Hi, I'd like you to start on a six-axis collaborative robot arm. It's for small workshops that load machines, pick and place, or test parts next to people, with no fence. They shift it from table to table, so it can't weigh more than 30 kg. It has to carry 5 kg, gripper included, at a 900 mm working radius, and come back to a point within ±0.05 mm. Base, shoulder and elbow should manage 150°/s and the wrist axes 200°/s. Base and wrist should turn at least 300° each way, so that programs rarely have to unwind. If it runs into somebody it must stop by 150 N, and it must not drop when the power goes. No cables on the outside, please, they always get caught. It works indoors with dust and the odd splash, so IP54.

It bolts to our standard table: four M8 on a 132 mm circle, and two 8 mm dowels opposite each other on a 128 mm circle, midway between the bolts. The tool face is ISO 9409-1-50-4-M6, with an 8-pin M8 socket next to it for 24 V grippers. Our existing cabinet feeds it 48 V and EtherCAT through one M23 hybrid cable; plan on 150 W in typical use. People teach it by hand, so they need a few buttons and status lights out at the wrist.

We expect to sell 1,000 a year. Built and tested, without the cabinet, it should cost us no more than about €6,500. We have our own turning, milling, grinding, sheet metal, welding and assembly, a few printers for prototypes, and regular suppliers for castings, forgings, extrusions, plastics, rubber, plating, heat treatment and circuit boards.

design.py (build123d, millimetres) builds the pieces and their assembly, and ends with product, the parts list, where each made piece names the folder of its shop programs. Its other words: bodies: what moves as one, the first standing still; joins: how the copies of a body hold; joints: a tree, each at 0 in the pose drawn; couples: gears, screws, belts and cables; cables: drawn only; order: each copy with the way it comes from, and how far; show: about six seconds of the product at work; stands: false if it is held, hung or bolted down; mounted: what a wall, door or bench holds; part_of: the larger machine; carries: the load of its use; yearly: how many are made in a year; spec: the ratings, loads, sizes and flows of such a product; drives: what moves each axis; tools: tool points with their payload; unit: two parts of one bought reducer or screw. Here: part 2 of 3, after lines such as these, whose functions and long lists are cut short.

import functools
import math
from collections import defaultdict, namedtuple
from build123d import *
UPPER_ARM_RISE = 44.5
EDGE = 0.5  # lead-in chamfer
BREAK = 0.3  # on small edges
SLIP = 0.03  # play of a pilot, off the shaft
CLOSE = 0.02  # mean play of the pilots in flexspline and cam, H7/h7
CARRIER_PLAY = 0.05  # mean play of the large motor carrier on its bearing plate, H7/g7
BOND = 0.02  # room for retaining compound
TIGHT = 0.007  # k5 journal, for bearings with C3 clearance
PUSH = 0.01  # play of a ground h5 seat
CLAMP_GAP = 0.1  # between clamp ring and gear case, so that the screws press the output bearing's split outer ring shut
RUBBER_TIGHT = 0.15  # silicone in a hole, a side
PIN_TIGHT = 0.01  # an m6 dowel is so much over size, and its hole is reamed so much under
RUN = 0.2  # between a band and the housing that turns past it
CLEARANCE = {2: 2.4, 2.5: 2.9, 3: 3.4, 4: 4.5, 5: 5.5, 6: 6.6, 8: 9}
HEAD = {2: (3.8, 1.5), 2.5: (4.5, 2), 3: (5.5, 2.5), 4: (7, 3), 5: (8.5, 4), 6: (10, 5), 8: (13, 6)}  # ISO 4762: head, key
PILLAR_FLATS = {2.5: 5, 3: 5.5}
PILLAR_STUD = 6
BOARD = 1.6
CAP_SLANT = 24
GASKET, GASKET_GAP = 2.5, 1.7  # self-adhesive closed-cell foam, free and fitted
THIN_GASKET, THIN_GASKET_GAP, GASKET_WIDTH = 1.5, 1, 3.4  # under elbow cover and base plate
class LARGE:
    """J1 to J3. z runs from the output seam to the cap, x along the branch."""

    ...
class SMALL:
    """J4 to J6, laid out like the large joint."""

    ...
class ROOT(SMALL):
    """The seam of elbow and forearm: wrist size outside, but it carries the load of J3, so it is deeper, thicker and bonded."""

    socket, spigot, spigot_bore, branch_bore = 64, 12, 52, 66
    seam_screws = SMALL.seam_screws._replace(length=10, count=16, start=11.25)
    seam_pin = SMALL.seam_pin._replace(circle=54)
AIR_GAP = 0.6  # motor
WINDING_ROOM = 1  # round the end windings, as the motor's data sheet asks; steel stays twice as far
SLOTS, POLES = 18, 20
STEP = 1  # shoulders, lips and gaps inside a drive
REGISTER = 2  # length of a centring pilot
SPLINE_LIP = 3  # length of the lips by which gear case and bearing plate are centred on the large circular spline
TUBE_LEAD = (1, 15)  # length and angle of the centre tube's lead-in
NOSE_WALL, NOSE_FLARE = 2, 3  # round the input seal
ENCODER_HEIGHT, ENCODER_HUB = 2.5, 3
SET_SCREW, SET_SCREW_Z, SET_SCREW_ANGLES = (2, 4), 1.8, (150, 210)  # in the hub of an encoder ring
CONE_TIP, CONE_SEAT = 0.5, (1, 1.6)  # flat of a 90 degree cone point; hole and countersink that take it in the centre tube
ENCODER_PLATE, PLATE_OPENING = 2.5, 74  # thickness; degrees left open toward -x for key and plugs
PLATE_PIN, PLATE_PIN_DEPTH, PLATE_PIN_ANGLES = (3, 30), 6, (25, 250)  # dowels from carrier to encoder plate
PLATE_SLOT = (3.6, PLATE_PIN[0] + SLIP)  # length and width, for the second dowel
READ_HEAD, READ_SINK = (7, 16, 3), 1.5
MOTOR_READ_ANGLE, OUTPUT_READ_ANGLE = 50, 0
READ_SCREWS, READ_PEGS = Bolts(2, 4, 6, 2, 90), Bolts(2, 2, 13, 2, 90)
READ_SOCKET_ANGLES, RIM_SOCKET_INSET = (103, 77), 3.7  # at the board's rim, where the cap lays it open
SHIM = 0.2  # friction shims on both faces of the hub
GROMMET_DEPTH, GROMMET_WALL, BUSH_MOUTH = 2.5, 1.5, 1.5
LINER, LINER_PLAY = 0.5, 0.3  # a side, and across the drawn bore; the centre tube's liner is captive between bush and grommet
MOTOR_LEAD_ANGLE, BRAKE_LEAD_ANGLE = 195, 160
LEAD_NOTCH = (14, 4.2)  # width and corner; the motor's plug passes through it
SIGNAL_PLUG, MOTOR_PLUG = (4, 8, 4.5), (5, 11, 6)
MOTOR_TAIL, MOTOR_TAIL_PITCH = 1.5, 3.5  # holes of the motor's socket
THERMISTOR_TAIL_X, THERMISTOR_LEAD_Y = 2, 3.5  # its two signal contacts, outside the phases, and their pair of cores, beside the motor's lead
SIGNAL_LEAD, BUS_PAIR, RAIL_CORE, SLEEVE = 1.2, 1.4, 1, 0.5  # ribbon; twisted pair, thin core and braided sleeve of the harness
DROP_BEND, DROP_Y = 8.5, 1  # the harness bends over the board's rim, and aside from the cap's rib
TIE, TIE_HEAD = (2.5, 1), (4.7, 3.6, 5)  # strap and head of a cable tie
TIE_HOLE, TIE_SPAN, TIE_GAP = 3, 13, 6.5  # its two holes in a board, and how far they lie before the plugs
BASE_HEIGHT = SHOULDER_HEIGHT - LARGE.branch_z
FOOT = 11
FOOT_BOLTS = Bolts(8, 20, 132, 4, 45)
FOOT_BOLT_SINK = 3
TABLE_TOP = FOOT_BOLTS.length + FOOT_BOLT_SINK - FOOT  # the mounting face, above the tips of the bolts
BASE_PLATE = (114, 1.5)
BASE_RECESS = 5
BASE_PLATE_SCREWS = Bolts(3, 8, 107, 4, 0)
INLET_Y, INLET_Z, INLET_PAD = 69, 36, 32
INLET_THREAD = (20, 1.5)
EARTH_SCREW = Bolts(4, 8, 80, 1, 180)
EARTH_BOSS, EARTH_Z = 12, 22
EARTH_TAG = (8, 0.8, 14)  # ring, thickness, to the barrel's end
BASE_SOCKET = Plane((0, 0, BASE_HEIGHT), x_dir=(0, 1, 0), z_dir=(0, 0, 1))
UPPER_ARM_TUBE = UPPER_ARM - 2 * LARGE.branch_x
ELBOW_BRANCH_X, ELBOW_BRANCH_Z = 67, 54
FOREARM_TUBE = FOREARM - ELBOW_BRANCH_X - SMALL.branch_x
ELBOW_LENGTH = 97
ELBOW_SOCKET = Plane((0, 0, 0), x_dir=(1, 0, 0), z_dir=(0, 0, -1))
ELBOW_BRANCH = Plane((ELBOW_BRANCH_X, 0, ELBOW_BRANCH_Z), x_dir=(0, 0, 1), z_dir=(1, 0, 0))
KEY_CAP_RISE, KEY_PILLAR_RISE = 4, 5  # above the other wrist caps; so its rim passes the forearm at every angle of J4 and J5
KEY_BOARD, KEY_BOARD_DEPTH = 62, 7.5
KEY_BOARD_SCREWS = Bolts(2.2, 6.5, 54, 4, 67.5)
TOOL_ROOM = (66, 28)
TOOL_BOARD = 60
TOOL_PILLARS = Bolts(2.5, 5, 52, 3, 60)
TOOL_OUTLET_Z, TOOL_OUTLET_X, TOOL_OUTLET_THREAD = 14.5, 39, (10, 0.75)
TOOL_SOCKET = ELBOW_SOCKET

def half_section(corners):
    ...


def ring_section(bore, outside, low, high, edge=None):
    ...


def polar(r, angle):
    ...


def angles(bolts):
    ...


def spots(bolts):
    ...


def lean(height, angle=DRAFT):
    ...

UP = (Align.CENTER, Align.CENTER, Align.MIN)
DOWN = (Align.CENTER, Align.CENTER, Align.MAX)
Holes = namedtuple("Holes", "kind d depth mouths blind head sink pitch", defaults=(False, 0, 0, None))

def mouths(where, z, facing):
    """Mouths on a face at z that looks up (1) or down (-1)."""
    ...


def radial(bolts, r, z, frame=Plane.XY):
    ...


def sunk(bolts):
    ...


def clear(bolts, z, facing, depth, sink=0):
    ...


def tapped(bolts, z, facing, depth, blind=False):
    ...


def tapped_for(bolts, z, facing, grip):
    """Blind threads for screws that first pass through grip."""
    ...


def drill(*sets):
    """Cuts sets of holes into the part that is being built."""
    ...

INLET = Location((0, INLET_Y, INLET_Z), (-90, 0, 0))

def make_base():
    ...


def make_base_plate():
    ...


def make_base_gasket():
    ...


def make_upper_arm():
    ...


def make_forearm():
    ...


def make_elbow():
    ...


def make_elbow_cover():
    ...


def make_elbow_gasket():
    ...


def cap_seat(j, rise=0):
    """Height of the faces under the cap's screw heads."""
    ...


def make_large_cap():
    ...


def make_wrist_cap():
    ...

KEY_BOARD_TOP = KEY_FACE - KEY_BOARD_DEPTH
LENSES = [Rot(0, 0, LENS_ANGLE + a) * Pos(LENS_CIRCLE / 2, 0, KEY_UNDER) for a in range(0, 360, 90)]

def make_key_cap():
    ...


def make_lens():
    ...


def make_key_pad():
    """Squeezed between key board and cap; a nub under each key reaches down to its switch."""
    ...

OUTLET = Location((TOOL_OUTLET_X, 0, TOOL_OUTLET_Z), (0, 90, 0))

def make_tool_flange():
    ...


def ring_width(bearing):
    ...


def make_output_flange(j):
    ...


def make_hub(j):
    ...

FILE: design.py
def centre_tube_outline(j, stock=0):
    """stock is left for grinding on the outside, which carries hub, seal, bearing and encoder ring."""
    bore, r, collar = j.tube_bore / 2, (j.tube - PUSH) / 2, j.tube / 2 + STEP
    length, angle = TUBE_LEAD
    return [(bore, j.hub_z), (collar, j.hub_z), (collar, j.hub_z + STEP), (r + stock, j.hub_z + STEP), (r + stock, j.tube_top - length - lean(stock, 90 - angle)),
            (r - lean(length, angle), j.tube_top), (bore, j.tube_top, BREAK)]


def cone_seats(j):
    return [Pos(0, 0, j.output_ring_z) * mouth * Pos(0, 0, -SET_SCREW[1]) for mouth in set_screw_mouths(j.tube)]


def make_centre_tube(j):
    with BuildPart() as tube:
        revolve(half_section(centre_tube_outline(j)), Axis.Z)
        with Locations(*cone_seats(j)):
            CounterSinkHole(CONE_SEAT[0] / 2, CONE_SEAT[1] / 2, j.tube - j.tube_bore, 90)
    return tube.part


def clamp_ring_outline(j, stock=0):
    seal, r, roller, face = j.output_seal[1] / 2, j.case / 2 - RUN, j.roller[1] / 2, j.case_z - CLAMP_GAP + stock
    return [(seal, j.clamp_z, EDGE), (r, j.clamp_z, BREAK), (r, face, BREAK + stock), (roller, face, BREAK + stock), (roller, j.roller_z), (seal, j.roller_z)]


def clamp_ring_holes(j):
    return [clear(j.clamp_screws, j.clamp_z, -1, j.case_z - j.clamp_z, sunk(j.clamp_screws))]


def make_clamp_ring(j):
    with BuildPart() as ring:
        revolve(half_section(clamp_ring_outline(j)), Axis.Z)
        drill(*clamp_ring_holes(j))
    return ring.part


def gear_case_outline(j):
    roller, shoulder, bore, r, spline = j.roller[1] / 2, j.output_seal[1] / 2 + EDGE, j.case_bore / 2, j.case / 2, j.spline[0] / 2
    return [(bore, j.cup_z), (shoulder, j.cup_z), (shoulder, j.roller_top), (roller, j.roller_top), (roller, j.case_z, EDGE), (r, j.case_z, EDGE),
            (r, j.case_top, EDGE), (spline, j.case_top, EDGE), (spline, j.spline_z), (bore, j.spline_z)]


def gear_case_grooves(j):
    """Diameter, from, to: the O-ring's groove and the waist."""
    return [(j.groove, j.groove_z - 0.7 * j.cord, j.groove_z + 0.7 * j.cord), j.waist]


def gear_case_holes(j):
    return [tapped_for(j.clamp_screws, j.case_z, -1, j.case_z - j.clamp_z - sunk(j.clamp_screws)),
            tapped_for(j.spline_screws, j.spline_z, 1, j.spline[1] + j.plate),
            tapped_for(j.ledge_screws, j.thread_z, 1, j.ledge_top - j.thread_z),
            tapped_for(j.carrier_screws, j.thread_z, 1, j.ledge_z - sunk(j.carrier_screws) - j.thread_z),
            Holes("ream", j.guide_pins.d - PIN_TIGHT, j.guide_depth + STEP, mouths(j.guide_pins, j.thread_z, 1), True)]


def make_gear_case(j):
    with BuildPart() as case:
        revolve(half_section(gear_case_outline(j)), Axis.Z)
        for d, low, high in gear_case_grooves(j):
            revolve(ring_section(d, j.case + 2, low, high), Axis.Z, mode=Mode.SUBTRACT)
        drill(*gear_case_holes(j))
    return case.part


def bearing_plate_outline(j):
    seal, seat, r, boss = j.input_seal[1] / 2, (j.bearing[1] + BOND) / 2, (j.spline[0] - (CARRIER_PLAY if j.stacked else j.gear_play)) / 2, j.bearing_boss / 2
    lip, top = seal - STEP, j.front_bearing_z + j.bearing[2]
    nose = [(seal + NOSE_WALL, j.seal_z, BREAK), (seal + NOSE_WALL, j.plate_z, NOSE_FLARE)] if j.nose else []
    spline, outside, low, high = j.spline[0] / 2, j.case / 2, j.plate_z - SPLINE_LIP, j.plate_top - REGISTER
    rim = [(spline, j.plate_z), (spline, low, BREAK), (outside, low, BREAK), (outside, high), (r, high)] if j.stacked else [(r, j.plate_z, BREAK)]
    return [(lip, j.seal_top), (seal, j.seal_top), (seal, j.seal_z, EDGE), *nose, *rim, (r, j.plate_top, BREAK),
            (boss, j.plate_top), (boss, top, BREAK), (seat, top, BREAK), (seat, j.front_bearing_z), (lip, j.front_bearing_z)]


def through_gear(j):
    """The screws and pins that pass through bearing plate and circular spline."""
    return [j.spline_screws, *([j.carrier_screws, j.ledge_screws, j.guide_pins] if j.stacked else [])]


def bearing_plate_holes(j):
    return [clear(bolts, j.plate_z, -1, j.plate) for bolts in through_gear(j)]


def make_bearing_plate(j):
    with BuildPart() as plate:
        revolve(half_section(bearing_plate_outline(j)), Axis.Z)
        drill(*bearing_plate_holes(j))
    return plate.part


def motor_shaft_outline(j, stock=0):
    """stock is left for grinding on the seats of bearings and encoder ring, and on the seal's track, which the front bearing passes freely."""
    track, journal, shoulder, rotor = j.input_seal[0] / 2 + stock, (j.bearing[0] + TIGHT) / 2 + stock, j.bearing[0] / 2 + ring_width(j.bearing), (j.rotor_bore - BOND) / 2
    bore, collar, hub, end, seat = j.shaft_bore / 2, j.shaft_collar[0] / 2, j.bearing[0] / 2 - EDGE, (j.shaft_end - SLIP) / 2 + stock, (j.tube_bearing[1] + BOND) / 2 - stock
    front, seal = j.front_bearing_z + j.bearing[2], j.tube_seal[1] / 2  # the tube seal lies behind the cam, in the gear's grease
    behind = [(rotor, j.rotor_top, EDGE), (shoulder, j.rotor_top), (shoulder, j.rear_bearing_z)] if shoulder < rotor else [(rotor, j.rear_bearing_z)]
    return [(bore, j.tube_seal_top), (seal, j.tube_seal_top), (seal, j.shaft_z, BREAK), (track, j.shaft_z, EDGE + stock), (track, j.track_top + stock), (journal, j.front_bearing_z + stock), (journal, front),
            (shoulder, front), (shoulder, front + EDGE), (collar, front + EDGE), (collar, j.rotor_z), (rotor, j.rotor_z), *behind,
            (journal, j.rear_bearing_z), (journal, j.spring_z - stock), (hub, j.spring_z + EDGE), (hub, j.motor_ring_z), (end, j.motor_ring_z), (end, j.shaft_top, BREAK + stock),
            (seat, j.shaft_top, BREAK + stock), (seat, j.tube_bearing_z), (seal, j.tube_bearing_z), (seal, j.tube_bearing_z - STEP), (bore, j.tube_bearing_z - STEP)]


def motor_shaft_holes(j):
    return [tapped_for(j.cam_screws, j.shaft_z, -1, j.shaft_z - j.spline_z)]


def make_motor_shaft(j):
    with BuildPart() as shaft:
        revolve(half_section(motor_shaft_outline(j)), Axis.Z)
        with BuildSketch(Plane.XY.offset(j.brake_z)):  # the square that drives the brake disc
            Circle(j.bearing[0])
            Rectangle(j.square, j.square, mode=Mode.SUBTRACT)
        extrude(amount=j.shaft_top - j.brake_z, mode=Mode.SUBTRACT)
        drill(*motor_shaft_holes(j))
    return shaft.part


def motor_carrier_outline(j):
    pilot, stator, body, seat = j.spline[0] / 2, j.stator / 2, (j.carrier - SLIP) / 2, (j.bearing[1] + PUSH) / 2
    room, lip, shoulder = stator - j.stator_rim + WINDING_ROOM, seat - 1.5 * ring_width(j.bearing), j.stator_z + j.stack
    # It is centred on the bearing plate. The large one stands on the plate; the small one on the gear case, hollow as far as the heads of the plate's screws reach.
    recess, rim = (j.plate_top, j.plate_top - REGISTER + RUN) if j.stacked else (j.plate_top + j.spline_screws.d + EDGE, j.carrier_z)
    flange, mouth = j.case / 2, [(stator, recess, EDGE), (pilot, recess), (pilot, rim, BREAK)]
    return [(lip, j.spring_z + STEP), (seat, j.spring_z + STEP), (seat, j.floor_z, EDGE), (room, j.floor_z), (room, shoulder), (stator, shoulder), *mouth,
            (flange, rim, BREAK), (flange, j.ledge_z, BREAK), (body, j.ledge_z, EDGE), (body, j.ledge_top),
            (body - BREAK, j.ledge_top + STEP), (body - BREAK, j.brake_z, EDGE), (lip, j.brake_z)]


def plate_pin_spots(j):
    return [polar(j.low_pillars.circle / 2, angle) for angle in PLATE_PIN_ANGLES]


def carrier_flange_holes(j):
    through = lambda d, bolts: Holes("drill", d, j.carrier_flange, mouths(bolts, j.ledge_z, 1))
    heads = [through(HEAD[j.spline_screws.d][0] + STEP, j.spline_screws)] if j.stacked else []
    studs = clear(j.cap_pillars, j.ledge_z, 1, j.carrier_flange)  # room for the tips of the cap's pillars, which pass the ledge
    return [clear(j.carrier_screws, j.ledge_z, 1, j.carrier_flange, sunk(j.carrier_screws)), clear(j.ledge_screws, j.ledge_z, 1, j.carrier_flange),
            through(j.guide_pins.d + 0.1, j.guide_pins), studs, *heads]


def carrier_floor_holes(j):
    floor, in_wall = j.brake_z - j.floor_z, j.low_pillars.circle > j.stator
    return [tapped(j.brake_screws, j.brake_z, 1, floor), tapped(j.low_pillars, j.brake_z, 1, PILLAR_STUD + STEP, in_wall),
            Holes("ream", PLATE_PIN[0] - PIN_TIGHT, PLATE_PIN_DEPTH + STEP, mouths(plate_pin_spots(j), j.brake_z, 1), in_wall)]


def make_motor_carrier(j):
    with BuildPart() as carrier:
        revolve(half_section(motor_carrier_outline(j)), Axis.Z)
        with BuildSketch(Plane.XY.offset(j.brake_z)):  # notch for the motor's lead
            with PolarLocations(j.lead_notch_r, 1, MOTOR_LEAD_ANGLE):
                RectangleRounded(j.carrier / 2, *LEAD_NOTCH, align=(Align.MIN, Align.CENTER))
        extrude(amount=j.floor_z - STEP - j.brake_z, mode=Mode.SUBTRACT)
        drill(*carrier_flange_holes(j), *carrier_floor_holes(j))
    return carrier.part


def read_head_place(j, angle):
    return Rot(0, 0, angle) * Pos(j.read_r, 0, 0)


def encoder_plate_holes(j):
    on_heads = lambda bolts: [read_head_place(j, a) * m for a in (MOTOR_READ_ANGLE, OUTPUT_READ_ANGLE) for m in mouths(bolts, ENCODER_PLATE, 1)]
    return [Holes("tap", READ_SCREWS.d, ENCODER_PLATE, on_heads(READ_SCREWS)), Holes("ream", READ_PEGS.d, ENCODER_PLATE, on_heads(READ_PEGS)),
            Holes("ream", PLATE_PIN[0] + SLIP, ENCODER_PLATE, mouths(plate_pin_spots(j)[:1], ENCODER_PLATE, 1))]


def plate_slot(j):
    """One dowel locates the encoder plate by a hole. The other clocks it by a slot that points at the hole, so their distance may scatter."""
    hole, slot = (Vector(*spot, ENCODER_PLATE) for spot in plate_pin_spots(j))
    return Plane(slot, x_dir=hole - slot, z_dir=(0, 0, 1))


def encoder_plate_blank(j):
    """Cut away under all four of the board's lead sockets."""
    with BuildSketch() as blank:
        Circle(j.board / 2)
        Circle(j.tube / 2 + SET_SCREW[1] + STEP, mode=Mode.SUBTRACT)
        Polygon((0, 0), *(polar(j.board, 180 + side * PLATE_OPENING / 2) for side in (-1, 1)), align=None, mode=Mode.SUBTRACT)
        with Locations((0, j.rim_socket_r - SIGNAL_PLUG[0])):
            Rectangle(j.board, j.board, align=(Align.CENTER, Align.MIN), mode=Mode.SUBTRACT)
        fillet([v for v in blank.vertices() if abs(v.Y) > STEP], STEP)
        with Locations(*spots(j.low_pillars)):
            Circle(CLEARANCE[j.low_pillars.d] / 2, mode=Mode.SUBTRACT)
    return blank.sketch


def make_encoder_plate(j):
    with BuildPart() as plate:
        extrude(encoder_plate_blank(j), ENCODER_PLATE)
        with BuildSketch(plate_slot(j)):
            SlotOverall(*PLATE_SLOT)
        extrude(amount=-ENCODER_PLATE, mode=Mode.SUBTRACT)
        drill(*encoder_plate_holes(j))
    return plate.part


Port = namedtuple("Port", "x side")  # two sockets side by side: where the wires leave their plugs toward +x, and on which side of y = 0 the power socket lies


def ports(j):
    """On top of a drive board: toward the centre tube and toward the branch."""
    return [Port(-j.bend, -1), Port(j.side_plug_x, 1)]


TOOL_PORT = Port(-13, 1)


def port_places(j, port):
    return {kind: Pos(port.x, side * port.side * (j.socket_size[1] + RUN) / 2, BOARD) for kind, side in (("power", 1), ("harness", -1))}


def tie_holes(port):
    return [(port.x + TIE_GAP, side * TIE_SPAN / 2) for side in (-1, 1)]


def round_board(d, screws, centre=0, tied=None):
    with BuildPart() as board:
        Cylinder(d / 2, BOARD, align=UP)
        with Locations(*spots(screws)):
            Hole(screws.d / 2 + 0.1)
        if centre:
            Hole(centre / 2)
        if tied:
            with Locations(*tie_holes(tied)):
                Hole(TIE_HOLE / 2)
    return board.part


def make_drive_board(j):
    with BuildPart() as board:
        add(round_board(j.board, j.low_pillars, j.board_hole, ports(j)[1]))
        with PolarLocations(j.lead_r, 1, MOTOR_LEAD_ANGLE):
            with GridLocations(0, MOTOR_TAIL_PITCH, 1, 3):
                Hole(MOTOR_TAIL / 2)
    return board.part


Core = namedtuple("Core", "d finish row centre_row bundle")  # where it lies across and up: in the flat row at a side port, in that at a centre port, and in the round bundle


def cores(wire):
    """The loose cores of a harness section: motor rail, return, earth, the two bus pairs, brake rail and logic rail."""
    half, pair, thin = wire / 2 + 0.05, BUS_PAIR / 2, RAIL_CORE / 2
    return [Core(wire, "red plastic", (3 * half, 0), (half, 0), (half, half)), Core(wire, "black plastic", (half, 0), (3 * half, 0), (half, -half)),
            Core(wire, "green plastic", (-half, 0), (-BUS_PAIR - RAIL_CORE - half, 0), (-half, -half)),
            *(Core(BUS_PAIR, "white plastic", (-2 * half - pair, side * pair), (-pair, side * pair), (-pair, (2 + side) * pair)) for side in (-1, 1)),
            *(Core(RAIL_CORE, finish, (-2 * half - BUS_PAIR - thin, side * thin), (-BUS_PAIR - thin, side * thin), (-BUS_PAIR - thin, (2 + side) * thin))
              for side, finish in ((-1, "blue plastic"), (1, "yellow plastic")))]


def make_grommet(j):
    """Slit, to be laid round the threaded harness. It snaps into the drive board and grips the sleeve, so that no twist reaches the plugs."""
    r, w, top, floor = j.board_hole / 2, GROMMET_WALL, BOARD + 0.6, GROMMET_WALL - GROMMET_DEPTH
    body, collar, rise = r + RUBBER_TIGHT, r + STEP - RUN, j.bend - j.socket_size[2] / 2 - BOARD + floor - w / 2  # rise: of its floor above the end of the harness's bend
    with BuildPart() as grommet:
        revolve(half_section([(0, -GROMMET_DEPTH), (r - EDGE, -GROMMET_DEPTH), (r + EDGE, -EDGE), (r + EDGE, 0), (body, 0), (body, BOARD), (collar, BOARD), (collar, top),
                              (r - EDGE, top), (r - w, floor), (0, floor)]), Axis.Z)
        with BuildSketch(Plane.XY.offset(-GROMMET_DEPTH)):
            with Locations((round(math.sqrt(j.bend ** 2 - rise ** 2) - j.bend, 1), 0)):
                Circle(round(max(math.hypot(*core.bundle) + core.d / 2 for core in cores(j.wire)) + SLEEVE - RUBBER_TIGHT, 1))
            Rectangle(STEP, j.tube, align=(Align.CENTER, Align.MIN))
        extrude(amount=GROMMET_DEPTH + top, mode=Mode.SUBTRACT)
    return grommet.part


def make_key_board():
    return round_board(KEY_BOARD, KEY_BOARD_SCREWS)


def make_tool_board():
    return round_board(TOOL_BOARD, TOOL_PILLARS, tied=TOOL_PORT)


# Bought units

def make_circular_spline(j):
    with BuildPart() as ring:
        revolve(ring_section(1.002 * j.teeth, j.spline[0] - j.gear_play, 0, j.spline[1], BREAK), Axis.Z)  # its 202 fine teeth are drawn as a smooth face
        drill(*(clear(bolts, 0, -1, j.spline[1]) for bolts in through_gear(j)))
    return ring.part


def make_flexspline(j):
    r, t, boss, top = 0.4965 * j.teeth, 0.012 * j.teeth, j.boss[0] / 2, j.cup + j.spline[1] - EDGE
    with BuildPart() as cup:
        revolve(half_section([(j.cup_bore / 2, 0), (boss, 0), (boss, t / 2), (r - 4 * t, t / 2), (r - t / 2, 4 * t), (r - t / 2, j.cup - t), (r, j.cup), (r, top), (r - 1.5 * t, top),
                              (r - 1.5 * t, 4.5 * t), (r - 4.5 * t, 1.5 * t), (boss, 1.5 * t), (boss, j.boss[1]), (j.cup_bore / 2, j.boss[1])]), Axis.Z)
        drill(clear(j.cup_screws, 0, -1, j.boss[1]))
    return cup.part


def make_friction_shim(j):
    with BuildPart() as shim:
        revolve(ring_section(j.cup_bore + EDGE, j.boss[0] - STEP, 0, SHIM), Axis.Z)
        drill(clear(j.cup_screws, 0, -1, SHIM))
    return shim.part


def make_flange_shim(j):
    with BuildPart() as shim:
        revolve(ring_section(j.tube + 2 * (STEP + RUN), j.roller[0] - RUN, 0, SHIM), Axis.Z)
        drill(clear(j.flange_screws, 0, -1, SHIM))
    return shim.part


def make_tube_liner(j):
    with BuildPart() as liner:
        revolve(ring_section(j.tube_bore - 2 * LINER, j.tube_bore - LINER_PLAY, 0, j.output_ring_top - j.hub_z + 2 * RUN), Axis.Z)
    return liner.part


def make_wave_generator(j):
    ball, track, high = 0.07 * j.teeth, 0.82 * j.teeth, j.spline[1] - EDGE
    with BuildPart() as cam:
        revolve(ring_section(j.tube_seal[1] - 2 * STEP, 0.95 * j.teeth, 0, high, BREAK), Axis.Z)
        revolve(ring_section(track - 0.8 * ball, track + 0.8 * ball, high / 2, high), Axis.Z, mode=Mode.SUBTRACT)
        with Locations((0, 0, 0.55 * high)):  # balls of the flexible bearing
            with PolarLocations(track / 2, 23, 8):
                Sphere(ball / 2, rotation=(0, 0, 90))
        if j.nose:
            r, floor = j.input_seal[1] / 2 + NOSE_WALL + EDGE, high - j.nose
            revolve(half_section([(0, floor), (r, floor), (r, high - NOSE_FLARE), (r + NOSE_FLARE, high), (0, high)]), Axis.Z, mode=Mode.SUBTRACT)
        with Locations((0, 0, high - j.nose)):
            Cylinder((j.input_seal[0] + CLOSE) / 2, REGISTER, align=DOWN, mode=Mode.SUBTRACT)
        drill(clear(j.cam_screws, 0, -1, high))
    return cam.part


def make_roller_outer_ring(j):
    _, outside, width, pitch, roller = j.roller
    p, h, c = pitch / 2 + 0.25, roller * 0.707, width / 2
    with BuildPart() as ring:
        revolve(half_section([(p, 0), (outside / 2, 0, EDGE), (outside / 2, width, EDGE), (p, width), (p, c + h), (p + h, c), (p, c - h)]), Axis.Z)
    return ring.part


def make_roller_inner_ring(j):
    bore, _, width, pitch, roller = j.roller
    p, h, c = pitch / 2, roller * 0.707, width / 2
    with BuildPart() as ring:  # the row of crossed rollers is drawn as one ridge
        revolve(half_section([(bore / 2, 0, EDGE), (p - 0.25, 0), (p - 0.25, c - h), (p, c - h), (p + h, c), (p, c + h), (p - 0.25, c + h), (p - 0.25, width), (bore / 2, width, EDGE)]), Axis.Z)
    return ring.part


def make_bearing_ring(size, inner):
    bore, outside, width = size
    t, ball = ring_width(size), 0.125 * (outside - bore)
    with BuildPart() as ring:
        with BuildSketch(Plane.XZ):
            with Locations(((bore + t if inner else outside - t) / 2, width / 2)):
                Rectangle(t, width)
            chamfer(vertices(), 0.15)
            with Locations(((bore + outside) / 4, width / 2)):  # the row of balls is drawn as a ridge on the inner ring
                RegularPolygon(ball if inner else ball + 0.03, 6, mode=Mode.ADD if inner else Mode.SUBTRACT)
        revolve(axis=Axis.Z)
    return ring.part


def make_wave_spring(j):
    with BuildPart() as spring:  # a wavy ring, drawn flat at its fitted height
        revolve(ring_section(j.bearing[1] - 3 * ring_width(j.bearing), j.bearing[1] - BREAK, 0, STEP), Axis.Z)
    return spring.part


def make_lip_seal(size):
    bore, outside, width = size
    shape = [(0.93, 0), (1, 0.1), (1, 0.9), (0.93, 1), (0.72, 1), (0.72, 0.28), (0.36, 0.28), (0.3, 0.45), (0.42, 0.6), (0.42, 0.9), (0.23, 0.95), (-0.03, 0.72), (0.2, 0.28), (0.22, 0)]
    with BuildPart() as seal:
        revolve(half_section([(bore / 2 + a * (outside - bore) / 2, b * width) for a, b in shape]), Axis.Z)
    return seal.part


def make_o_ring(j):
    with BuildPart() as ring:  # stretched by 3% onto its groove
        Torus((j.groove + j.cord) / 2, j.cord / 2)
    return ring.part


def make_stator(j):
    with BuildPart() as stack:
        revolve(ring_section(j.stator_bore, j.stator - BOND, 0, j.stack), Axis.Z)
        with PolarLocations(j.stator_bore / 2, SLOTS):
            Box(2.4, 1.2, j.stack, align=UP, mode=Mode.SUBTRACT)
    return stack.part


def make_windings(j):
    outside, bore = j.stator - 2 * j.stator_rim, j.stator_bore + 2.6
    with BuildPart() as windings:
        for low in (-j.winding, j.stack):
            revolve(ring_section(bore, outside, low, low + j.winding, 0.2 * j.winding), Axis.Z)
        with Locations((0, 0, -j.winding), (0, 0, j.stack + j.winding)):  # between the coils
            with PolarLocations((outside + bore) / 4, SLOTS):
                Box((outside - bore) / 2 + 2, 1, 1.5 * j.winding, mode=Mode.SUBTRACT)
    return windings.part

def make_rotor(j):
    outside, high = j.stator_bore - 2 * AIR_GAP, j.rotor_top - j.rotor_z
    with BuildPart() as rotor:
        revolve(ring_section(j.rotor_bore, outside, 0, high, BREAK), Axis.Z)
        with PolarLocations(outside / 2, POLES):  # between the magnets
            Box(0.55 * (outside - j.rotor_bore), 0.5, high, align=UP, mode=Mode.SUBTRACT)
    return rotor.part


BRAKE_PLATE, BRAKE_DISC = 1.5, 2.5


def make_brake(j):
    """Pressure plate, spacer sleeves, armature and coil body."""
    (outside, length), bore, s = j.brake, j.bearing[0] + 1, j.brake_screws
    armature = BRAKE_PLATE + BRAKE_DISC + RUN
    with BuildPart() as brake:
        revolve(ring_section(bore, outside, 0, BRAKE_PLATE), Axis.Z)
        revolve(ring_section(bore, outside, armature, length, BREAK), Axis.Z)
        revolve(ring_section(outside - 1, outside + 1, armature + 2, armature + 2 + RUN), Axis.Z, mode=Mode.SUBTRACT)
        with Locations(*spots(s)):
            Cylinder(s.d * 0.95, armature + 1, align=UP)
        drill(clear(s, 0, -1, length))
    return brake.part


def make_brake_disc(j):
    with BuildPart() as disc:
        with BuildSketch() as drive:
            Circle(j.bearing[0] / 2)
            Rectangle(j.square + 0.06, j.square + 0.06, mode=Mode.INTERSECT)
        Cylinder(j.disc / 2, BRAKE_DISC, align=UP)
        extrude(drive.sketch, BRAKE_DISC, mode=Mode.SUBTRACT)
    return disc.part


def set_screw_mouths(bore):
    return [Rot(0, 0, angle) * Location((bore / 2 + SET_SCREW[1], 0, SET_SCREW_Z), (0, 90, 0)) for angle in SET_SCREW_ANGLES]


def make_encoder_ring(j, bore, lip=0):
    """lip: the bore of a lip that stops on the end of its shaft."""
    (d, wall), r, top = SET_SCREW, j.encoder / 2, ENCODER_HUB + ENCODER_HEIGHT
    with BuildPart() as ring:
        revolve(half_section([(bore / 2, 0), (bore / 2 + wall, 0), (bore / 2 + wall, ENCODER_HUB), (r, ENCODER_HUB), (r, top, 0.15), (bore / 2, top, 0.15)]), Axis.Z)
        revolve(ring_section(j.encoder - 3.6, j.encoder - 3, top - 0.4, top), Axis.Z, mode=Mode.SUBTRACT)  # edge of the magnetic rim
        if lip:
            revolve(ring_section(lip, bore + wall, top - EDGE, top), Axis.Z)
        drill(Holes("tap", d, wall + EDGE, set_screw_mouths(bore)))
    return ring.part


def make_read_head():
    with BuildPart() as head:
        Box(*READ_HEAD, align=UP)
        chamfer(head.edges().filter_by(Axis.Z), STEP)
        with Locations(*spots(READ_PEGS)):
            Cylinder((READ_PEGS.d - SLIP) / 2, READ_PEGS.length, align=DOWN)
        chamfer(head.edges().group_by(Axis.Z)[0], BREAK)
        drill(clear(READ_SCREWS, READ_HEAD[2], 1, READ_HEAD[2], READ_SINK))
    return head.part


SOCKET_WALL, PLUG_GRIP, LATCH = 0.7, 2, (1.6, 3, 0.35)


def plug_section(j, kind, play):
    """One corner is cut off, another on each kind, so that a plug goes only into its own socket, and one way round."""
    _, wide, high = j.socket_size
    with BuildSketch(Plane.YZ) as sketch:
        with Locations((0, high / 2)):
            Rectangle(wide - 2 * SOCKET_WALL - play, high - 2 * SOCKET_WALL - play)
        chamfer(vertices().group_by(Axis.Y)[-1].sort_by(Axis.X)[kind == "power"], STEP)
    return sketch.sketch


def make_port_socket(j, kind):
    """Lies on the board with its mouth toward +x; x = 0 is where the wires leave the plug."""
    deep, wide, high = j.socket_size
    with BuildPart() as socket:
        with Locations((-PLUG_GRIP - deep / 2, 0, 0)):
            Box(deep, wide, high, align=UP)
        extrude(plug_section(j, kind, 0), SOCKET_WALL - deep - PLUG_GRIP, mode=Mode.SUBTRACT)
        with Locations((-2 * PLUG_GRIP, 0, high)):
            Box(LATCH[0] + 0.1, LATCH[1] + RUN, 2 * SOCKET_WALL, align=DOWN, mode=Mode.SUBTRACT)
    return socket.part


def make_port_plug(j, kind):
    deep, _, high = j.socket_size
    top = high - SOCKET_WALL - 0.05
    with BuildPart() as plug:
        extrude(plug_section(j, kind, 0.1), SOCKET_WALL - deep - PLUG_GRIP)
        barb = half_section([(-LATCH[0] / 2, 0), (LATCH[0] / 2, 0), (LATCH[0] / 2, LATCH[2] + 0.05)])
        extrude(Pos(-2 * PLUG_GRIP, 0, top) * barb, LATCH[1] / 2, both=True)
    return plug.part


TIE_ROOM = LARGE.wire + 2 * SLEEVE


def make_cable_tie():
    """Drawn closed round the harness and the board, which lies on z = 0, with its tail cut off."""
    (wide, thick), high = TIE, BOARD + TIE_ROOM
    with BuildPart() as tie:
        with BuildSketch(Plane.YZ):
            with Locations((0, high / 2)):
                RectangleRounded(TIE_SPAN + thick, high + 2 * thick, 2 * thick)
                RectangleRounded(TIE_SPAN - thick, high, thick, mode=Mode.SUBTRACT)
        extrude(amount=wide / 2, both=True)
        with Locations((0, TIE_SPAN / 2, BOARD)):
            Box(*TIE_HEAD, align=(Align.CENTER, Align.MIN, Align.MIN))
    return tie.part


def make_connector(size):
    with BuildPart() as pair:  # a keyed board socket and the lead's plug, drawn as one piece
        Box(size[0], size[1], size[2] - STEP, align=UP)
        Box(size[0] - STEP, size[1] - STEP, size[2], align=UP)
        with Locations((size[0] / 2 - EDGE, 0, 0)):
            Box(STEP, 2, size[2], align=UP)
    return pair.part


INLET_SIZE, OUTLET_SIZE = (26, 4, 23, 20, 23), (13, 3, 11, 4, 13)  # flange, its thickness, shell, its height, length behind the seat


def make_panel_socket(size, thread, pins):
    flange, thick, shell, high, tail = size
    with BuildPart() as socket:
        Cylinder(thread[0] / 2, tail, align=DOWN)
        with BuildSketch():
            Circle(flange / 2)
            Rectangle(shell + 1, flange + 1, mode=Mode.INTERSECT)
        extrude(amount=thick)
        Cylinder(shell / 2, high, align=UP)
        revolve(ring_section(0.55 * shell, 0.75 * shell, high / 4, high), Axis.Z, mode=Mode.SUBTRACT)
        with Locations((0, 0, high)):
            with PolarLocations(0.18 * shell, pins):
                Cylinder(0.035 * shell, 0.75 * high, align=DOWN, mode=Mode.SUBTRACT)
    return socket.part


def make_earth_tag():
    ring, thick, reach = EARTH_TAG
    with BuildPart() as tag:
        with BuildSketch():
            Circle(ring / 2)
            Rectangle(reach, ring / 2, align=(Align.MIN, Align.CENTER))
            Circle(EARTH_SCREW.d / 2 + 0.15, mode=Mode.SUBTRACT)
        extrude(amount=thick)
        with Locations(Location((reach, 0, ring / 4 + thick / 2), (0, 90, 0))):
            Cylinder(ring / 4, reach / 2, align=DOWN)
    return tag.part


# Standard parts

def make_screw(d, length):
    head, key = HEAD[d]
    with BuildPart() as screw:
        revolve(half_section([(0, -length), (d / 2, -length, 0.12 * d), (d / 2, 0), (head / 2, 0), (head / 2, d, 0.1 * d), (0, d)]), Axis.Z)
        with BuildSketch(Plane.XY.offset(d)):
            RegularPolygon(key / 2, 6, major_radius=False)
        extrude(amount=-0.55 * d, mode=Mode.SUBTRACT)
    return screw.part


def make_set_screw(d, length, tip):
    with BuildPart() as screw:
        revolve(half_section([(0, -length), (d / 2, -length, (d - tip) / 2), (d / 2, 0, 0.1 * d), (0, 0)]), Axis.Z)
        with BuildSketch():
            RegularPolygon(0.225 * d, 6, major_radius=False)
        extrude(amount=-0.75 * d, mode=Mode.SUBTRACT)
    return screw.part


def make_tapping_screw(d, length):
    with BuildPart() as screw:
        revolve(half_section([(0, -length), (0.2, -length), (d / 2, 0.8 * d - length), (d / 2, 0), (0.95 * d, 0), (0.95 * d, 0.8 * d, 0.3 * d), (0, 0.8 * d)]), Axis.Z)
        with Locations(Pos(0, 0, 0.8 * d), Location((0, 0, 0.8 * d), (0, 0, 90))):
            Box(d, 0.2 * d, 0.4 * d, align=DOWN, mode=Mode.SUBTRACT)
    return screw.part


def make_pin(d, length):
    r = (d + PIN_TIGHT) / 2
    with BuildPart() as pin:
        revolve(half_section([(0, 0), (r, 0, BREAK), (r, length, BREAK), (0, length)]), Axis.Z)
    return pin.part


def pillar_thread(length):
    return min(PILLAR_STUD, length - 1)


def make_pillar(d, length):
    with BuildPart() as pillar:
        with BuildSketch():
            RegularPolygon(PILLAR_FLATS[d] / 2, 6, major_radius=False, rotation=30)
        extrude(amount=length)
        Cylinder(d / 2, PILLAR_STUD, align=DOWN)
        with Locations((0, 0, length)):
            Cylinder(d / 2, pillar_thread(length), align=DOWN, mode=Mode.SUBTRACT)
    return pillar.part


# Where the links and joints stand. A housing's frame and that of the socket on its output share origin and z.

BASE = Pos(0, 0, TABLE_TOP)
HOUSING_1 = BASE * BASE_SOCKET.location
SOCKET_2 = HOUSING_1 * LARGE.branch.location
HOUSING_2 = SOCKET_2 * Rot(0, 0, 90 - UPPER_ARM_RISE)
UPPER_ARM_ROOT = HOUSING_2 * LARGE.branch.location
UPPER_ARM_TIP = UPPER_ARM_ROOT * Location((0, 0, UPPER_ARM_TUBE), (180, 0, 0))
HOUSING_3 = UPPER_ARM_TIP * LARGE.branch.location.inverse()
SOCKET_3 = HOUSING_3 * Rot(0, 0, 180 + UPPER_ARM_RISE)
ELBOW = SOCKET_3 * ELBOW_SOCKET.location.inverse()
FOREARM_ROOT = ELBOW * ELBOW_BRANCH.location
FOREARM_TIP = FOREARM_ROOT * Location((0, 0, FOREARM_TUBE), (180, 0, 0))
HOUSING_4 = FOREARM_TIP * SMALL.branch.location.inverse()
HOUSING_5 = HOUSING_4 * SMALL.branch.location.inverse()
SOCKET_5 = HOUSING_5
HOUSING_6 = SOCKET_5 * SMALL.branch.location.inverse()
SOCKET_6 = HOUSING_6
TOOL = SOCKET_6 * TOOL_SOCKET.location.inverse()

Joint = namedtuple("Joint", "name size frame socket fixed output")  # the bodies that carry the housing and the output flange
JOINTS = [Joint("J1", LARGE, HOUSING_1, HOUSING_1, "shoulder", "base"), Joint("J2", LARGE, HOUSING_2, SOCKET_2, "upper arm", "shoulder"),
          Joint("J3", LARGE, HOUSING_3, SOCKET_3, "upper arm", "forearm"), Joint("J4", SMALL, HOUSING_4, HOUSING_4, "forearm", "wrist 1"),
          Joint("J5", SMALL, HOUSING_5, SOCKET_5, "wrist 1", "wrist 2"), Joint("J6", SMALL, HOUSING_6, SOCKET_6, "wrist 2", "tool")]
J1, J2, J3, J4, J5, J6 = JOINTS
LINKS = ["base", "shoulder", "upper arm", "forearm", "wrist 1", "wrist 2", "tool"]
FLIP = Rot(180, 0, 0)
PLACES, BODIES, JOINS, CABLES, DRIVE_PARTS = defaultdict(list), defaultdict(list, base=[]), [], [], {}


def point(place, x=0, y=0, z=0):
    return [round(c, 4) for c in (place * Pos(x, y, z)).position]


def way(place, x=0, y=0, z=0):
    return [round(c, 6) for c in (place * Pos(x, y, z)).position - place.position]


def put(piece, body, *places):
    """Places copies of a piece on a body and gives their names."""
    names = [f"{piece}-{len(PLACES[piece]) + k + 1}" for k in range(len(places))]
    PLACES[piece] += places
    BODIES[body] += names
    return names


def step(names, place, facing=1, travel=170):
    return {"put": names, "from": way(place, z=facing), "travel": travel}


def group(name, first, *steps):
    return {"group": name, "steps": [{"put": first}, *steps]}


def join(names, to, how):
    JOINS.extend([name, to[0], how] for name in names)
    return names


def fasten(bolts, body, frame, z, facing, kind="Screw M"):
    """The step that puts in a circle of screws or pillars."""
    places = [frame * Rot(0, 0, a) * Location((bolts.circle / 2, 0, z), (0 if facing > 0 else 180, 0, 0)) for a in angles(bolts)]
    return step(put(f"{kind}{bolts.d}x{bolts.length}", body, *places), frame, facing)


def port_sockets(j, body, board, *where):
    """Places the sockets of a board's ports; gives each one's kind and place by its name."""
    return {put(f"{j.name} {kind} socket", body, board * place)[0]: (kind, board * place) for port in where for kind, place in port_places(j, port).items()}


def plug_in(j, body, board, place, sockets, tied):
    """The steps that latch the harness into a board's sockets and tie it down before one port."""
    plugs = [join(put(f"{j.name} {kind} plug", body, at), [socket], "snap")[0] for socket, (kind, at) in sockets.items()]
    return [{"put": plugs, "path": [way(place, x=j.socket_size[0]), way(place, z=40)]},
            {"put": join(put("Cable tie", body, place * Pos(tied.x + TIE_GAP, 0, 0)), board, "tie"), "in_place": "tied"}]


def lead_sockets(j):
    """Under the rim of a drive board: motor, brake, motor encoder, output encoder."""
    places = [(j.lead_r, MOTOR_LEAD_ANGLE), *((j.rim_socket_r, angle) for angle in (BRAKE_LEAD_ANGLE, *READ_SOCKET_ANGLES))]
    return [Rot(0, 0, angle) * Pos(r, 0, 0) * FLIP for r, angle in places]


KEY_LEAD_SOCKET = Pos(8, -22, BOARD)  # on the small drive board
KEY_BOARD_SOCKET = Pos(8, 16, 0) * FLIP
KEY_LOOP, KEY_LOOP_BEND, KEY_LOOP_Z = 19, 5, 2.5  # the ribbon's spare loop between the two boards lets it be plugged with the cap lifted
OUTLET_SOCKET = Pos(10, 0, BOARD)
TOOL_BOARD_PLACE = TOOL * Pos(0, 0, TOOL_ROOM[1] - TOOL_PILLARS.length) * FLIP


def lead(d, finish, body, *stations):
    """A cable within one body; each station is a place and a direction in it."""
    CABLES.append({"d": d, "finish": finish, "through": [[body, point(place), way(place, *heading)] for place, heading in stations]})


def drive_leads(joint):
    j, board = joint.size, joint.frame * Pos(0, 0, joint.size.board_z)
    motor, brake, low, high = (board * place for place in lead_sockets(j))
    into, along = (0, 0, -1), (0, 1, 0)
    head = lambda angle, z: joint.frame * read_head_place(j, angle) * Pos(0, 0, z)
    under, over = j.encoder_plate_z - READ_HEAD[2] / 2, j.encoder_plate_z + ENCODER_PLATE + READ_HEAD[2] / 2
    end = Pos(0, READ_HEAD[1] / 2, 0)
    root = j.board_z - j.floor_z + WINDING_ROOM
    for d, finish, y in ((j.lead, "orange plastic", 0), (SIGNAL_LEAD, "brown plastic", THERMISTOR_LEAD_Y)):
        lead(d, finish, joint.fixed, *((motor * Pos(x, y, z), into) for x, z in ((j.lead_root_r - j.lead_r, root), (0, root - 4 * j.lead), (0, MOTOR_PLUG[2]))))
    out, coil = j.rim_socket_r - j.brake[0] / 2, j.board_z - j.brake_z - j.brake[1] + REGISTER
    lead(SIGNAL_LEAD, "blue plastic", joint.fixed, (brake * Pos(-out, 0, coil), (1, 0, 0)), (brake * Pos(0, 0, coil - out), into), (brake * Pos(0, 0, SIGNAL_PLUG[2]), into))
    start, foot = (read_head_place(j, MOTOR_READ_ANGLE) * end).position, Vector(*polar(j.rim_socket_r, READ_SOCKET_ANGLES[0]))
    run, bend, level = (foot - start).normalized(), 4 * SIGNAL_LEAD, joint.frame * Pos(0, 0, under)
    lead(SIGNAL_LEAD, "grey plastic", joint.fixed, (head(MOTOR_READ_ANGLE, under) * end, along), (level * Pos(foot - run * bend), tuple(run)),
         (level * Pos(foot.X, foot.Y, bend), (0, 0, 1)), (low * Pos(0, 0, SIGNAL_PLUG[2]), into))
    lead(SIGNAL_LEAD, "grey plastic", joint.fixed, (head(OUTPUT_READ_ANGLE, over) * end, along), (head(j.low_pillars.start, over) * Pos(3, 0, 0), (0.2, 1, 0)),
         (high * Pos(0, SIGNAL_PLUG[1] / 2 - EDGE, SIGNAL_PLUG[2] - EDGE), (0.4, -1, 0)))


def build_joint(joint, housing_name):
    """The steps that build a drive cartridge, screw it into its housing, and add encoders and board from the cap's side."""
    j, f, s, fixed, output, rotor = joint.size, joint.frame, joint.socket, joint.fixed, joint.output, joint.name + " rotor"
    own = lambda piece, body, z=0, turn=Rot(): put(f"{j.name} {piece}", body, (s if body == output else f) * Pos(0, 0, z) * turn)
    front, rear = (lambda names: step(names, f, -1)), (lambda names: step(names, f, 1))
    pins = lambda size, where, z, into: rear(join(put(f"Pin {size[0]}x{size[1]}", fixed, *(f * Pos(x, y, z) for x, y in where)), into, "press"))
    tag = lambda what: f"{joint.name} {what}"

    def encoder_ring(piece, body, z, bore, kind, sink):
        place = f * Pos(0, 0, z)
        screws = [place * mouth * Pos(0, 0, -sink) for mouth in set_screw_mouths(bore)]
        return [rear(put(f"{j.name} {piece}", body, place)), *(step(put(kind, body, screw), screw, 1, 50) for screw in screws)]

    case, clamp, hub, tube, flange = own("gear case", fixed), own("clamp ring", fixed), own("hub", output), own("centre tube", output), own("output flange", output)
    roller_inner, cup = own("crossed roller inner ring", output, j.roller_z), own("flexspline", output, j.cup_z)
    gear = [pins(j.guide_pins, spots(j.guide_pins), j.thread_z - j.guide_depth, case),
            front(own("crossed roller outer ring", fixed, j.roller_z) + roller_inner), front(clamp), fasten(j.clamp_screws, fixed, f, j.clamp_z + sunk(j.clamp_screws), -1),
            front(join(own("output seal", fixed, j.clamp_z), clamp, "press")), rear(hub), front(join(tube, hub, "glue")),
            front(own("flange shim", output, j.hub_z - SHIM)), front(["@" + tag("flange")]), fasten(j.flange_screws, output, s, -j.flange_floor, -1),
            rear(own("friction shim", output, j.cup_z - SHIM)), rear(cup), fasten(j.cup_screws, output, s, j.cup_z + j.boss[1], 1), rear(own("circular spline", fixed, j.spline_z))]
    flange_group = group(tag("flange"), flange, front(join(own("slide ring", output), flange, "press")), seam_pin(j, output, s, flange))

    # Both bearings are pressed onto the bare shaft by their inner rings. The plate's bond cures in a jig that centres its rim on the shaft.
    # The inner rings go on with retaining compound, so that the front bearing takes the wave generator's thrust both ways.
    # A thin fitting sleeve guards the tube seal's lip as the group goes over the centre tube's end.
    plate, shaft, magnets, cam = own("bearing plate", fixed), own("motor shaft", rotor), own("rotor", rotor, j.rotor_z), own("wave generator", rotor, j.spline_z)
    bearing = lambda z: own("motor bearing outer ring", fixed, z) + join(join(own("motor bearing inner ring", rotor, z), shaft, "press"), shaft, "glue")
    front_bearing = bearing(j.front_bearing_z)
    join(front_bearing[:1], plate, "glue")
    rotor_group = group(tag("rotor group"), shaft, front(front_bearing), rear(join(magnets, shaft, "glue")), rear(bearing(j.rear_bearing_z)), front(plate),
                        front(join(own("input seal", fixed, j.seal_top, FLIP), plate, "press")), front(join(own("tube seal", rotor, j.tube_seal_top, FLIP), shaft, "press")),
                        front(cam), fasten(j.cam_screws, rotor, f, j.spline_z, -1))

    # Grease keeps the wave spring in its seat. The guide pins take the carrier before the magnets reach the stator's iron.
    carrier, stator = own("motor carrier", fixed), own("stator", fixed, j.stator_z)
    stator_group = group(tag("stator group"), carrier, front(join(stator, carrier, "glue") + own("windings", fixed, j.stator_z)), front(own("wave spring", fixed, j.spring_z)),
                         pins(PLATE_PIN, plate_pin_spots(j), j.brake_z - PLATE_PIN_DEPTH, carrier))

    cartridge = group(
        tag("cartridge"), case, front(own("O-ring", fixed, j.groove_z)), *gear, rear(["@" + tag("rotor group")]), fasten(j.spline_screws, fixed, f, j.plate_top, 1),
        rear(["@" + tag("stator group")]), fasten(j.carrier_screws, fixed, f, j.ledge_z - sunk(j.carrier_screws), 1),
        rear(join(own("tube bearing outer ring", rotor, j.tube_bearing_z), shaft, "glue") + own("tube bearing inner ring", output, j.tube_bearing_z)),
        rear(own("brake", fixed, j.brake_z) + own("brake disc", rotor, j.brake_z + BRAKE_PLATE + RUN / 2)), fasten(j.brake_screws, fixed, f, j.brake_z + j.brake[1], 1))

    heads = []
    for angle, z, turn in ((MOTOR_READ_ANGLE, j.encoder_plate_z, FLIP), (OUTPUT_READ_ANGLE, j.encoder_plate_z + ENCODER_PLATE, Rot())):
        place = f * read_head_place(j, angle) * Pos(0, 0, z) * turn
        heads += [step(put("Read head", fixed, place), place), fasten(READ_SCREWS, fixed, place, READ_HEAD[2] - READ_SINK, 1)]
    encoder_group = group(tag("read heads"), own("encoder plate", fixed, j.encoder_plate_z), *heads)

    board, on_board = own("drive board", fixed, j.board_z), lambda places: [f * Pos(0, 0, j.board_z) * p for p in places]
    sockets = port_sockets(j, fixed, f * Pos(0, 0, j.board_z), *ports(j))
    below = put("Motor connector", fixed, *on_board(lead_sockets(j)[:1])) + put("Signal connector", fixed, *on_board(lead_sockets(j)[1:]))
    above = [*sockets] + (put("Signal connector", fixed, *on_board([KEY_LEAD_SOCKET])) if j is SMALL else [])
    board_group = group(tag("board"), board, *(rear([name]) for name in join(above, board, "solder")), front(join(below, board, "solder")))

    housing = put(housing_name, fixed, f)
    gasket = put(f"{j.name} cap gasket", fixed, f * j.rim.location * Pos(-lean(GASKET_GAP / 2, CAP_SLANT), 0, 0))
    module = group(
        joint.name, housing, front(["@" + tag("cartridge")]), fasten(j.ledge_screws, fixed, f, j.ledge_top, 1),
        *encoder_ring("motor encoder ring", rotor, j.motor_ring_z, j.shaft_end, "Set screw M{}x{}".format(*SET_SCREW), SLIP / 2), fasten(j.low_pillars, fixed, f, j.brake_z, 1, "Pillar M"),
        rear(["@" + tag("read heads")]), fasten(j.high_pillars, fixed, f, j.encoder_plate_z + ENCODER_PLATE, 1, "Pillar M"),
        *encoder_ring("output encoder ring", output, j.output_ring_z, j.tube, "Cone point screw", (CONE_SEAT[1] - CONE_TIP) / 2),
        fasten(j.cap_pillars._replace(length=j.cap_pillars.length + KEY_PILLAR_RISE * (joint is J6)), fixed, f, j.ledge_top, 1, "Pillar M"),
        rear(["@" + tag("board")]), fasten(j.board_screws, fixed, f, j.board_top, 1), rear(join(gasket, housing, "glue")),
        front(join(own("cable bush", output), flange, "snap")), rear(own("tube liner", output, j.hub_z - RUN)))
    DRIVE_PARTS[joint.name] = {"motor": stator + magnets, "gear": cam + cup, "board": board, "sockets": sockets}
    drive_leads(joint)
    return [flange_group, rotor_group, stator_group, cartridge, encoder_group, board_group, module]


def wire_joint(joint):
    """From the open cap, once the joint's two harness sections have been drawn in."""
    j, parts, place = joint.size, DRIVE_PARTS[joint.name], joint.frame * Pos(0, 0, joint.size.board_z)
    return [step(join(put(f"{j.name} grommet", joint.fixed, place), parts["board"], "snap"), place, 1, 30),
            *plug_in(j, joint.fixed, parts["board"], place, parts["sockets"], ports(j)[1])]


def seam_pin(j, body, socket, spigot):
    pin = j.seam_pin
    place = socket * radial(pin, pin.circle / 2, -j.seam_pin_z)[0]
    return step(join(put(f"Pin {pin.d}x{pin.length}", body, place), spigot, "press"), place, 1, 25)


def close_seam(j, body, socket, turning):
    """The radial screws of a seam, and the band over them."""
    s = j.seam_screws
    steps = [step(put(f"Screw M{s.d}x{s.length}", body, socket * p), socket * p, 1, 25) for p in radial(s, s.circle / 2, -j.seam_screw_z)]
    return steps + [{"put": put(f"{j.name} {'joint' if turning else 'link'} band", body, socket), "in_place": "opened"}]  # a closed band, stretched over the joint


def mount_joint(joint, housing_name, socket, body, turning):
    """Builds a joint and pushes it onto the arm at the seam socket."""
    facing = 1 if joint in (J1, J2) else -1
    return [*build_joint(joint, housing_name), step(["@" + joint.name], socket, facing, 60), *close_seam(joint.size, body, socket, turning)]


def mount_link(name, body, root_seam, root, tip_seam, tip):
    link = put(name, body, root)
    if root_seam is ROOT:
        join(link, ["Elbow-1"], "glue")
    return [group(name, link, seam_pin(root_seam, body, root, link), seam_pin(tip_seam, body, tip, link)), step(["@" + name], root, 1, 60), *close_seam(root_seam, body, root, False)]


def build_base():
    base, inlet = put("Base", "base", BASE), BASE * INLET
    tag, low = BASE * Pos(*spots(EARTH_SCREW)[0], EARTH_Z), BASE_RECESS - BASE_PLATE[1]
    lead(LARGE.wire, "green plastic", "base", (inlet * Pos(0, 6, -INLET_SIZE[4]), (0, 0, -1)), (inlet * Pos(0, 8, -2 * INLET_SIZE[4]), (0, 0.1, -1)),
         (tag * Pos(EARTH_TAG[2], 0, EARTH_TAG[0] / 4 + EARTH_TAG[1] / 2), (-1, 0, 0)))
    return [{"put": base}, step(put("Base socket", "base", inlet), inlet, 1, 50), step(put("Earth tag", "base", tag), tag), fasten(EARTH_SCREW, "base", BASE, EARTH_Z + EARTH_TAG[1], 1),
            step(join(put("Base gasket", "base", BASE * Pos(0, 0, BASE_RECESS + THIN_GASKET_GAP - THIN_GASKET)), base, "glue"), BASE, -1, 20),
            step(put("Base plate", "base", BASE * Pos(0, 0, low)), BASE, -1, 20), fasten(BASE_PLATE_SCREWS, "base", BASE, low, -1), fasten(FOOT_BOLTS, "base", BASE, FOOT - FOOT_BOLT_SINK, 1)]


def mount_elbow():
    return [step(put("Elbow", "forearm", ELBOW), ELBOW, 1, 60), *close_seam(LARGE, "forearm", SOCKET_3, True)]


def close_elbow():
    face = ELBOW * Pos(0, 0, ELBOW_LENGTH)
    return [step(join(put("Elbow gasket", "forearm", face), ["Elbow-1"], "glue"), face, 1, 30),
            step(join(put("Elbow cover", "forearm", face * Pos(0, 0, THIN_GASKET_GAP)), ["Elbow-1"], "snap"), face, 1, 30)]


def mount_tool():
    """The last harness section is plugged and tied to the tool board on the bench; its other end is drawn up through J6 as the tool end goes on."""
    f = TOOL_BOARD_PLACE
    board, sockets, connector = put("Tool board", "tool", f), port_sockets(SMALL, "tool", f, TOOL_PORT), put("Signal connector", "tool", f * OUTLET_SOCKET)
    lead(SIGNAL_LEAD, "grey plastic", "tool", (TOOL * OUTLET * Pos(-1, 0, -OUTLET_SIZE[4]), (0, 0, -1)), (f * OUTLET_SOCKET * Pos(SIGNAL_PLUG[0] / 2, 0, SIGNAL_PLUG[2] - EDGE), (-1, 0, 0)))
    return [group("tool board", board, *(step([name], f) for name in join([*sockets, *connector], board, "solder")), *plug_in(SMALL, "tool", board, f, sockets, TOOL_PORT)),
            group("tool end", put("Tool flange", "tool", TOOL), fasten(TOOL_PILLARS, "tool", TOOL, TOOL_ROOM[1], -1, "Pillar M"), step(["@tool board"], f),
                  fasten(TOOL_PILLARS, "tool", f, BOARD, 1), step(put("Tool socket", "tool", TOOL * OUTLET), TOOL * OUTLET, 1, 30)),
            step(["@tool end"], TOOL, 1, 60), *close_seam(SMALL, "tool", SOCKET_6, True)]


def build_key_cap():
    f, body = J6.frame, J6.fixed
    at_board = f * Pos(0, 0, KEY_BOARD_TOP - BOARD)
    cap, board = put("Key cap", body, f), put("Key board", body, at_board)
    leave = Pos(0, SIGNAL_PLUG[1] / 2 - EDGE, SIGNAL_PLUG[2] - EDGE)
    plug, r = f * Pos(0, 0, SMALL.board_z) * KEY_LEAD_SOCKET * Pos(0, 0, KEY_LOOP_Z), KEY_LOOP_BEND
    loop = [(-SIGNAL_PLUG[0] / 2, 0, (-1, 0, 0)), (-KEY_LOOP, 0, (-1, 0, 0)), (-KEY_LOOP - r, r, (0, 1, 0)), (-KEY_LOOP, 2 * r, (1, 0, 0)), (-r, 2 * r, (1, 0, 0)), (0, 3 * r, (0, 1, 0))]
    lead(SIGNAL_LEAD, "grey plastic", body, *((plug * Pos(x, y, 0), heading) for x, y, heading in loop), (at_board * KEY_BOARD_SOCKET * leave, (0, -1, 0)))
    return [group("key board", board, step(join(put("Signal connector", body, at_board * KEY_BOARD_SOCKET), board, "solder"), f, -1)),
            group("key cap", cap, step(join(put("Lens", body, *(f * p for p in LENSES)), cap, "glue"), f, -1), step(put("Key pad", body, f * Pos(0, 0, KEY_BOARD_TOP)), f, -1),
                  step(["@key board"], f, -1), fasten(KEY_BOARD_SCREWS, body, at_board, 0, -1, "Tapping screw "))]


def close_cap(joint):
    j, f = joint.size, joint.frame
    cap = ["@key cap"] if joint is J6 else put("Large cap" if j is LARGE else "Wrist cap", joint.fixed, f)
    return [step(cap, f, 1, 90), {**fasten(j.cap_screws, joint.fixed, f, cap_seat(j, KEY_PILLAR_RISE * (joint is J6)), 1), "travel": 30}]


ORDER = [*build_base(),
         *mount_joint(J1, "Large housing", HOUSING_1, "base", True), *mount_joint(J2, "Large housing", SOCKET_2, "shoulder", True),
         *mount_link("Upper arm", "upper arm", LARGE, UPPER_ARM_ROOT, LARGE, UPPER_ARM_TIP), *mount_joint(J3, "Large housing", UPPER_ARM_TIP, "upper arm", False),
         *mount_elbow(), *mount_link("Forearm", "forearm", ROOT, FOREARM_ROOT, SMALL, FOREARM_TIP), *mount_joint(J4, "Small housing", FOREARM_TIP, "forearm", False),
         *mount_joint(J5, "Small housing", HOUSING_4, "wrist 1", True), *mount_joint(J6, "Small housing", SOCKET_5, "wrist 2", True),
         *mount_tool(), *(s for joint in JOINTS for s in wire_joint(joint)), *close_elbow(), *build_key_cap(), *(s for joint in JOINTS for s in close_cap(joint))]


# Harness. Each section is a finished, tested lead with two slim plugs at an end, 9.4 or 7.3 across. They are drawn through the liner (16 or 9) one behind
# the other as the seam is closed, with the joint at its zero marks, and are latched from the open cap. The first section is potted into the base socket.
# A section has no jacket and no screen: its cores, of 0.05 strands in soft insulation, lie loose in a braided sleeve, which is not drawn
# It is held only by the grommet at one board and the tie at the next, so it twists over about 200 or more, and its cores wind round each other.
# A full turn shears a strand by 0.08% and takes up 0.6 of length. Every section is cut 15 longer than it is drawn

Station = namedtuple("Station", "body frame at heading lay", defaults=("row",))  # point and heading as (x, z); the cores' "across" is the frame's y


def wire_z(j):
    return j.board_top + j.socket_size[2] / 2


def through_tube(joint):
    """From the centre port of a drive board out through the centre tube."""
    j, f, z = joint.size, joint.frame, wire_z(joint.size)
    return [Station(joint.fixed, f, (-j.bend, z), (1, 0), "centre_row"), Station(joint.fixed, f, (0, z - j.bend), (0, -1), "bundle"),
            Station(joint.output, joint.socket, (0, -j.flange_floor), (0, -1), "bundle")]


def through_branch(joint):
    """From the side port through the tie, down beside the motor, through the window and into the branch."""
    j = joint.size
    z, outside = j.board_top + TIE_ROOM / 2, j.branch_x - j.flange_floor - j.bend
    path = [((j.side_plug_x, wire_z(j)), (1, 0)), ((j.side_plug_x + TIE_GAP + STEP, z), (1, 0)), ((j.drop_x - DROP_BEND, z), (1, 0)), ((j.drop_x, z - DROP_BEND), (0, -1)),
            ((j.drop_x, j.window[2] + 3), (0, -1)), ((outside, j.branch_z + j.bend), (0, -1)), ((outside + j.bend, j.branch_z), (1, 0))]
    return [Station(joint.fixed, joint.frame * Pos(0, DROP_Y * (at[0] == j.drop_x), 0), at, heading) for at, heading in path]


def backward(stations):
    return [s._replace(heading=(-s.heading[0], -s.heading[1])) for s in reversed(stations)]


def tool_loop():
    """Three quarters of a turn in the tool flange, which lengthen the run that twists; then through the tie to the tool board's port."""
    r, z = TOOL_LOOP
    turn = [Station("tool", TOOL * Pos(r, r, 0) * Rot(0, 0, 90 - a) * Pos(0, r, 0), (0, z), (1, 0), "bundle") for a in range(0, 360, 90)]
    path = [((TOOL_PORT.x + TIE_GAP + STEP, BOARD + TIE_ROOM / 2), (-1, 0)), ((TOOL_PORT.x, BOARD + SMALL.socket_size[2] / 2), (-1, 0))]
    return [Station("tool", TOOL * Rot(0, 0, 80), (0, SMALL.flange_floor), (0, 1), "bundle"), *turn, *(Station("tool", TOOL_BOARD_PLACE, *station) for station in path)]


def harness(wire, side, stations):
    """side: of y = 0, on which the power wires start."""
    for core in cores(wire):
        through, across = [], Vector(way(stations[0].frame, y=side))
        for body, frame, (x, z), (dx, dz), lay in stations:
            sign, (u, v) = math.copysign(1, across.dot(Vector(way(frame, y=1)))), getattr(core, lay)
            across = Vector(way(frame, y=sign))
            through.append([body, point(frame, x - sign * v * dz, sign * u, z + sign * v * dx), way(frame, dx, 0, dz)])
        CABLES.append({"d": core.d, "finish": core.finish, "through": through})


INLET_END = INLET_Y - INLET_SIZE[4]
ELBOW_BEND = 30
TOOL_LOOP = (10, 12.5)  # radius and height
CROSS_OVER = [Station("upper arm", UPPER_ARM_ROOT * Rot(0, 0, 60 * k), (0, k * UPPER_ARM_TUBE / 3), (0, 1)) for k in (1, 2)]
ELBOW_TURN = [Station("forearm", ELBOW, (0, ELBOW_BRANCH_Z - ELBOW_BEND), (0, 1), "bundle"), Station("forearm", ELBOW, (ELBOW_BEND, ELBOW_BRANCH_Z), (1, 0), "bundle")]
harness(LARGE.wire, -1, [Station("base", HOUSING_1, (INLET_END, INLET_Z - BASE_HEIGHT), (-1, 0), "bundle")] + backward(through_tube(J1)))
harness(LARGE.wire, 1, through_branch(J1)[:-1] + backward(through_tube(J2)))
harness(LARGE.wire, 1, through_branch(J2) + CROSS_OVER + backward(through_branch(J3)))
harness(LARGE.wire, -1, through_tube(J3) + ELBOW_TURN + backward(through_branch(J4)))
harness(SMALL.wire, -1, through_tube(J4) + backward(through_branch(J5)[:-1]))
harness(SMALL.wire, -1, through_tube(J5) + backward(through_branch(J6)[:-1]))
harness(SMALL.wire, -1, through_tube(J6)[:-1] + tool_loop())


def copies(name, piece):
    return [place * piece for place in PLACES[name]]


if __name__ == "__main__":
    assembly = Compound(children=[
        *copies("Base", make_base()),  # Base
        *copies("Base socket", make_panel_socket(INLET_SIZE, INLET_THREAD, 8)),  # Base socket
        *copies("Earth tag", make_earth_tag()),  # Earth tag
        *copies("Base gasket", make_base_gasket()),  # Base gasket
        *copies("Base plate", make_base_plate()),  # Base plate
        *copies("Read head", make_read_head()),  # Read head
        *copies("Motor connector", make_connector(MOTOR_PLUG)),  # Motor connector
        *copies("Signal connector", make_connector(SIGNAL_PLUG)),  # Signal connector
        *copies("Upper arm", make_upper_arm()),  # Upper arm
        *copies("Elbow", make_elbow()),  # Elbow
        *copies("Forearm", make_forearm()),  # Forearm
        *copies("Tool board", make_tool_board()),  # Tool board
        *copies("Tool flange", make_tool_flange()),  # Tool flange
        *copies("Tool socket", make_panel_socket(OUTLET_SIZE, TOOL_OUTLET_THREAD, 8)),  # Tool socket
        *copies("Elbow gasket", make_elbow_gasket()),  # Elbow gasket
        *copies("Elbow cover", make_elbow_cover()),  # Elbow cover
        *copies("Key cap", make_key_cap()),  # Key cap
        *copies("Key board", make_key_board()),  # Key board
        *copies("Lens", make_lens()),  # Lens
        *copies("Key pad", make_key_pad()),  # Key pad
        *copies("Large cap", make_large_cap()),  # Large cap
        *copies("Wrist cap", make_wrist_cap()),  # Wrist cap
        *copies("Large gear case", make_gear_case(LARGE)),  # Large gear case
        *copies("Large clamp ring", make_clamp_ring(LARGE)),  # Large clamp ring
        *copies("Large hub", make_hub(LARGE)),  # Large hub
        *copies("Large centre tube", make_centre_tube(LARGE)),  # Large centre tube

        *copies("Large output flange", make_output_flange(LARGE)),  # Large output flange
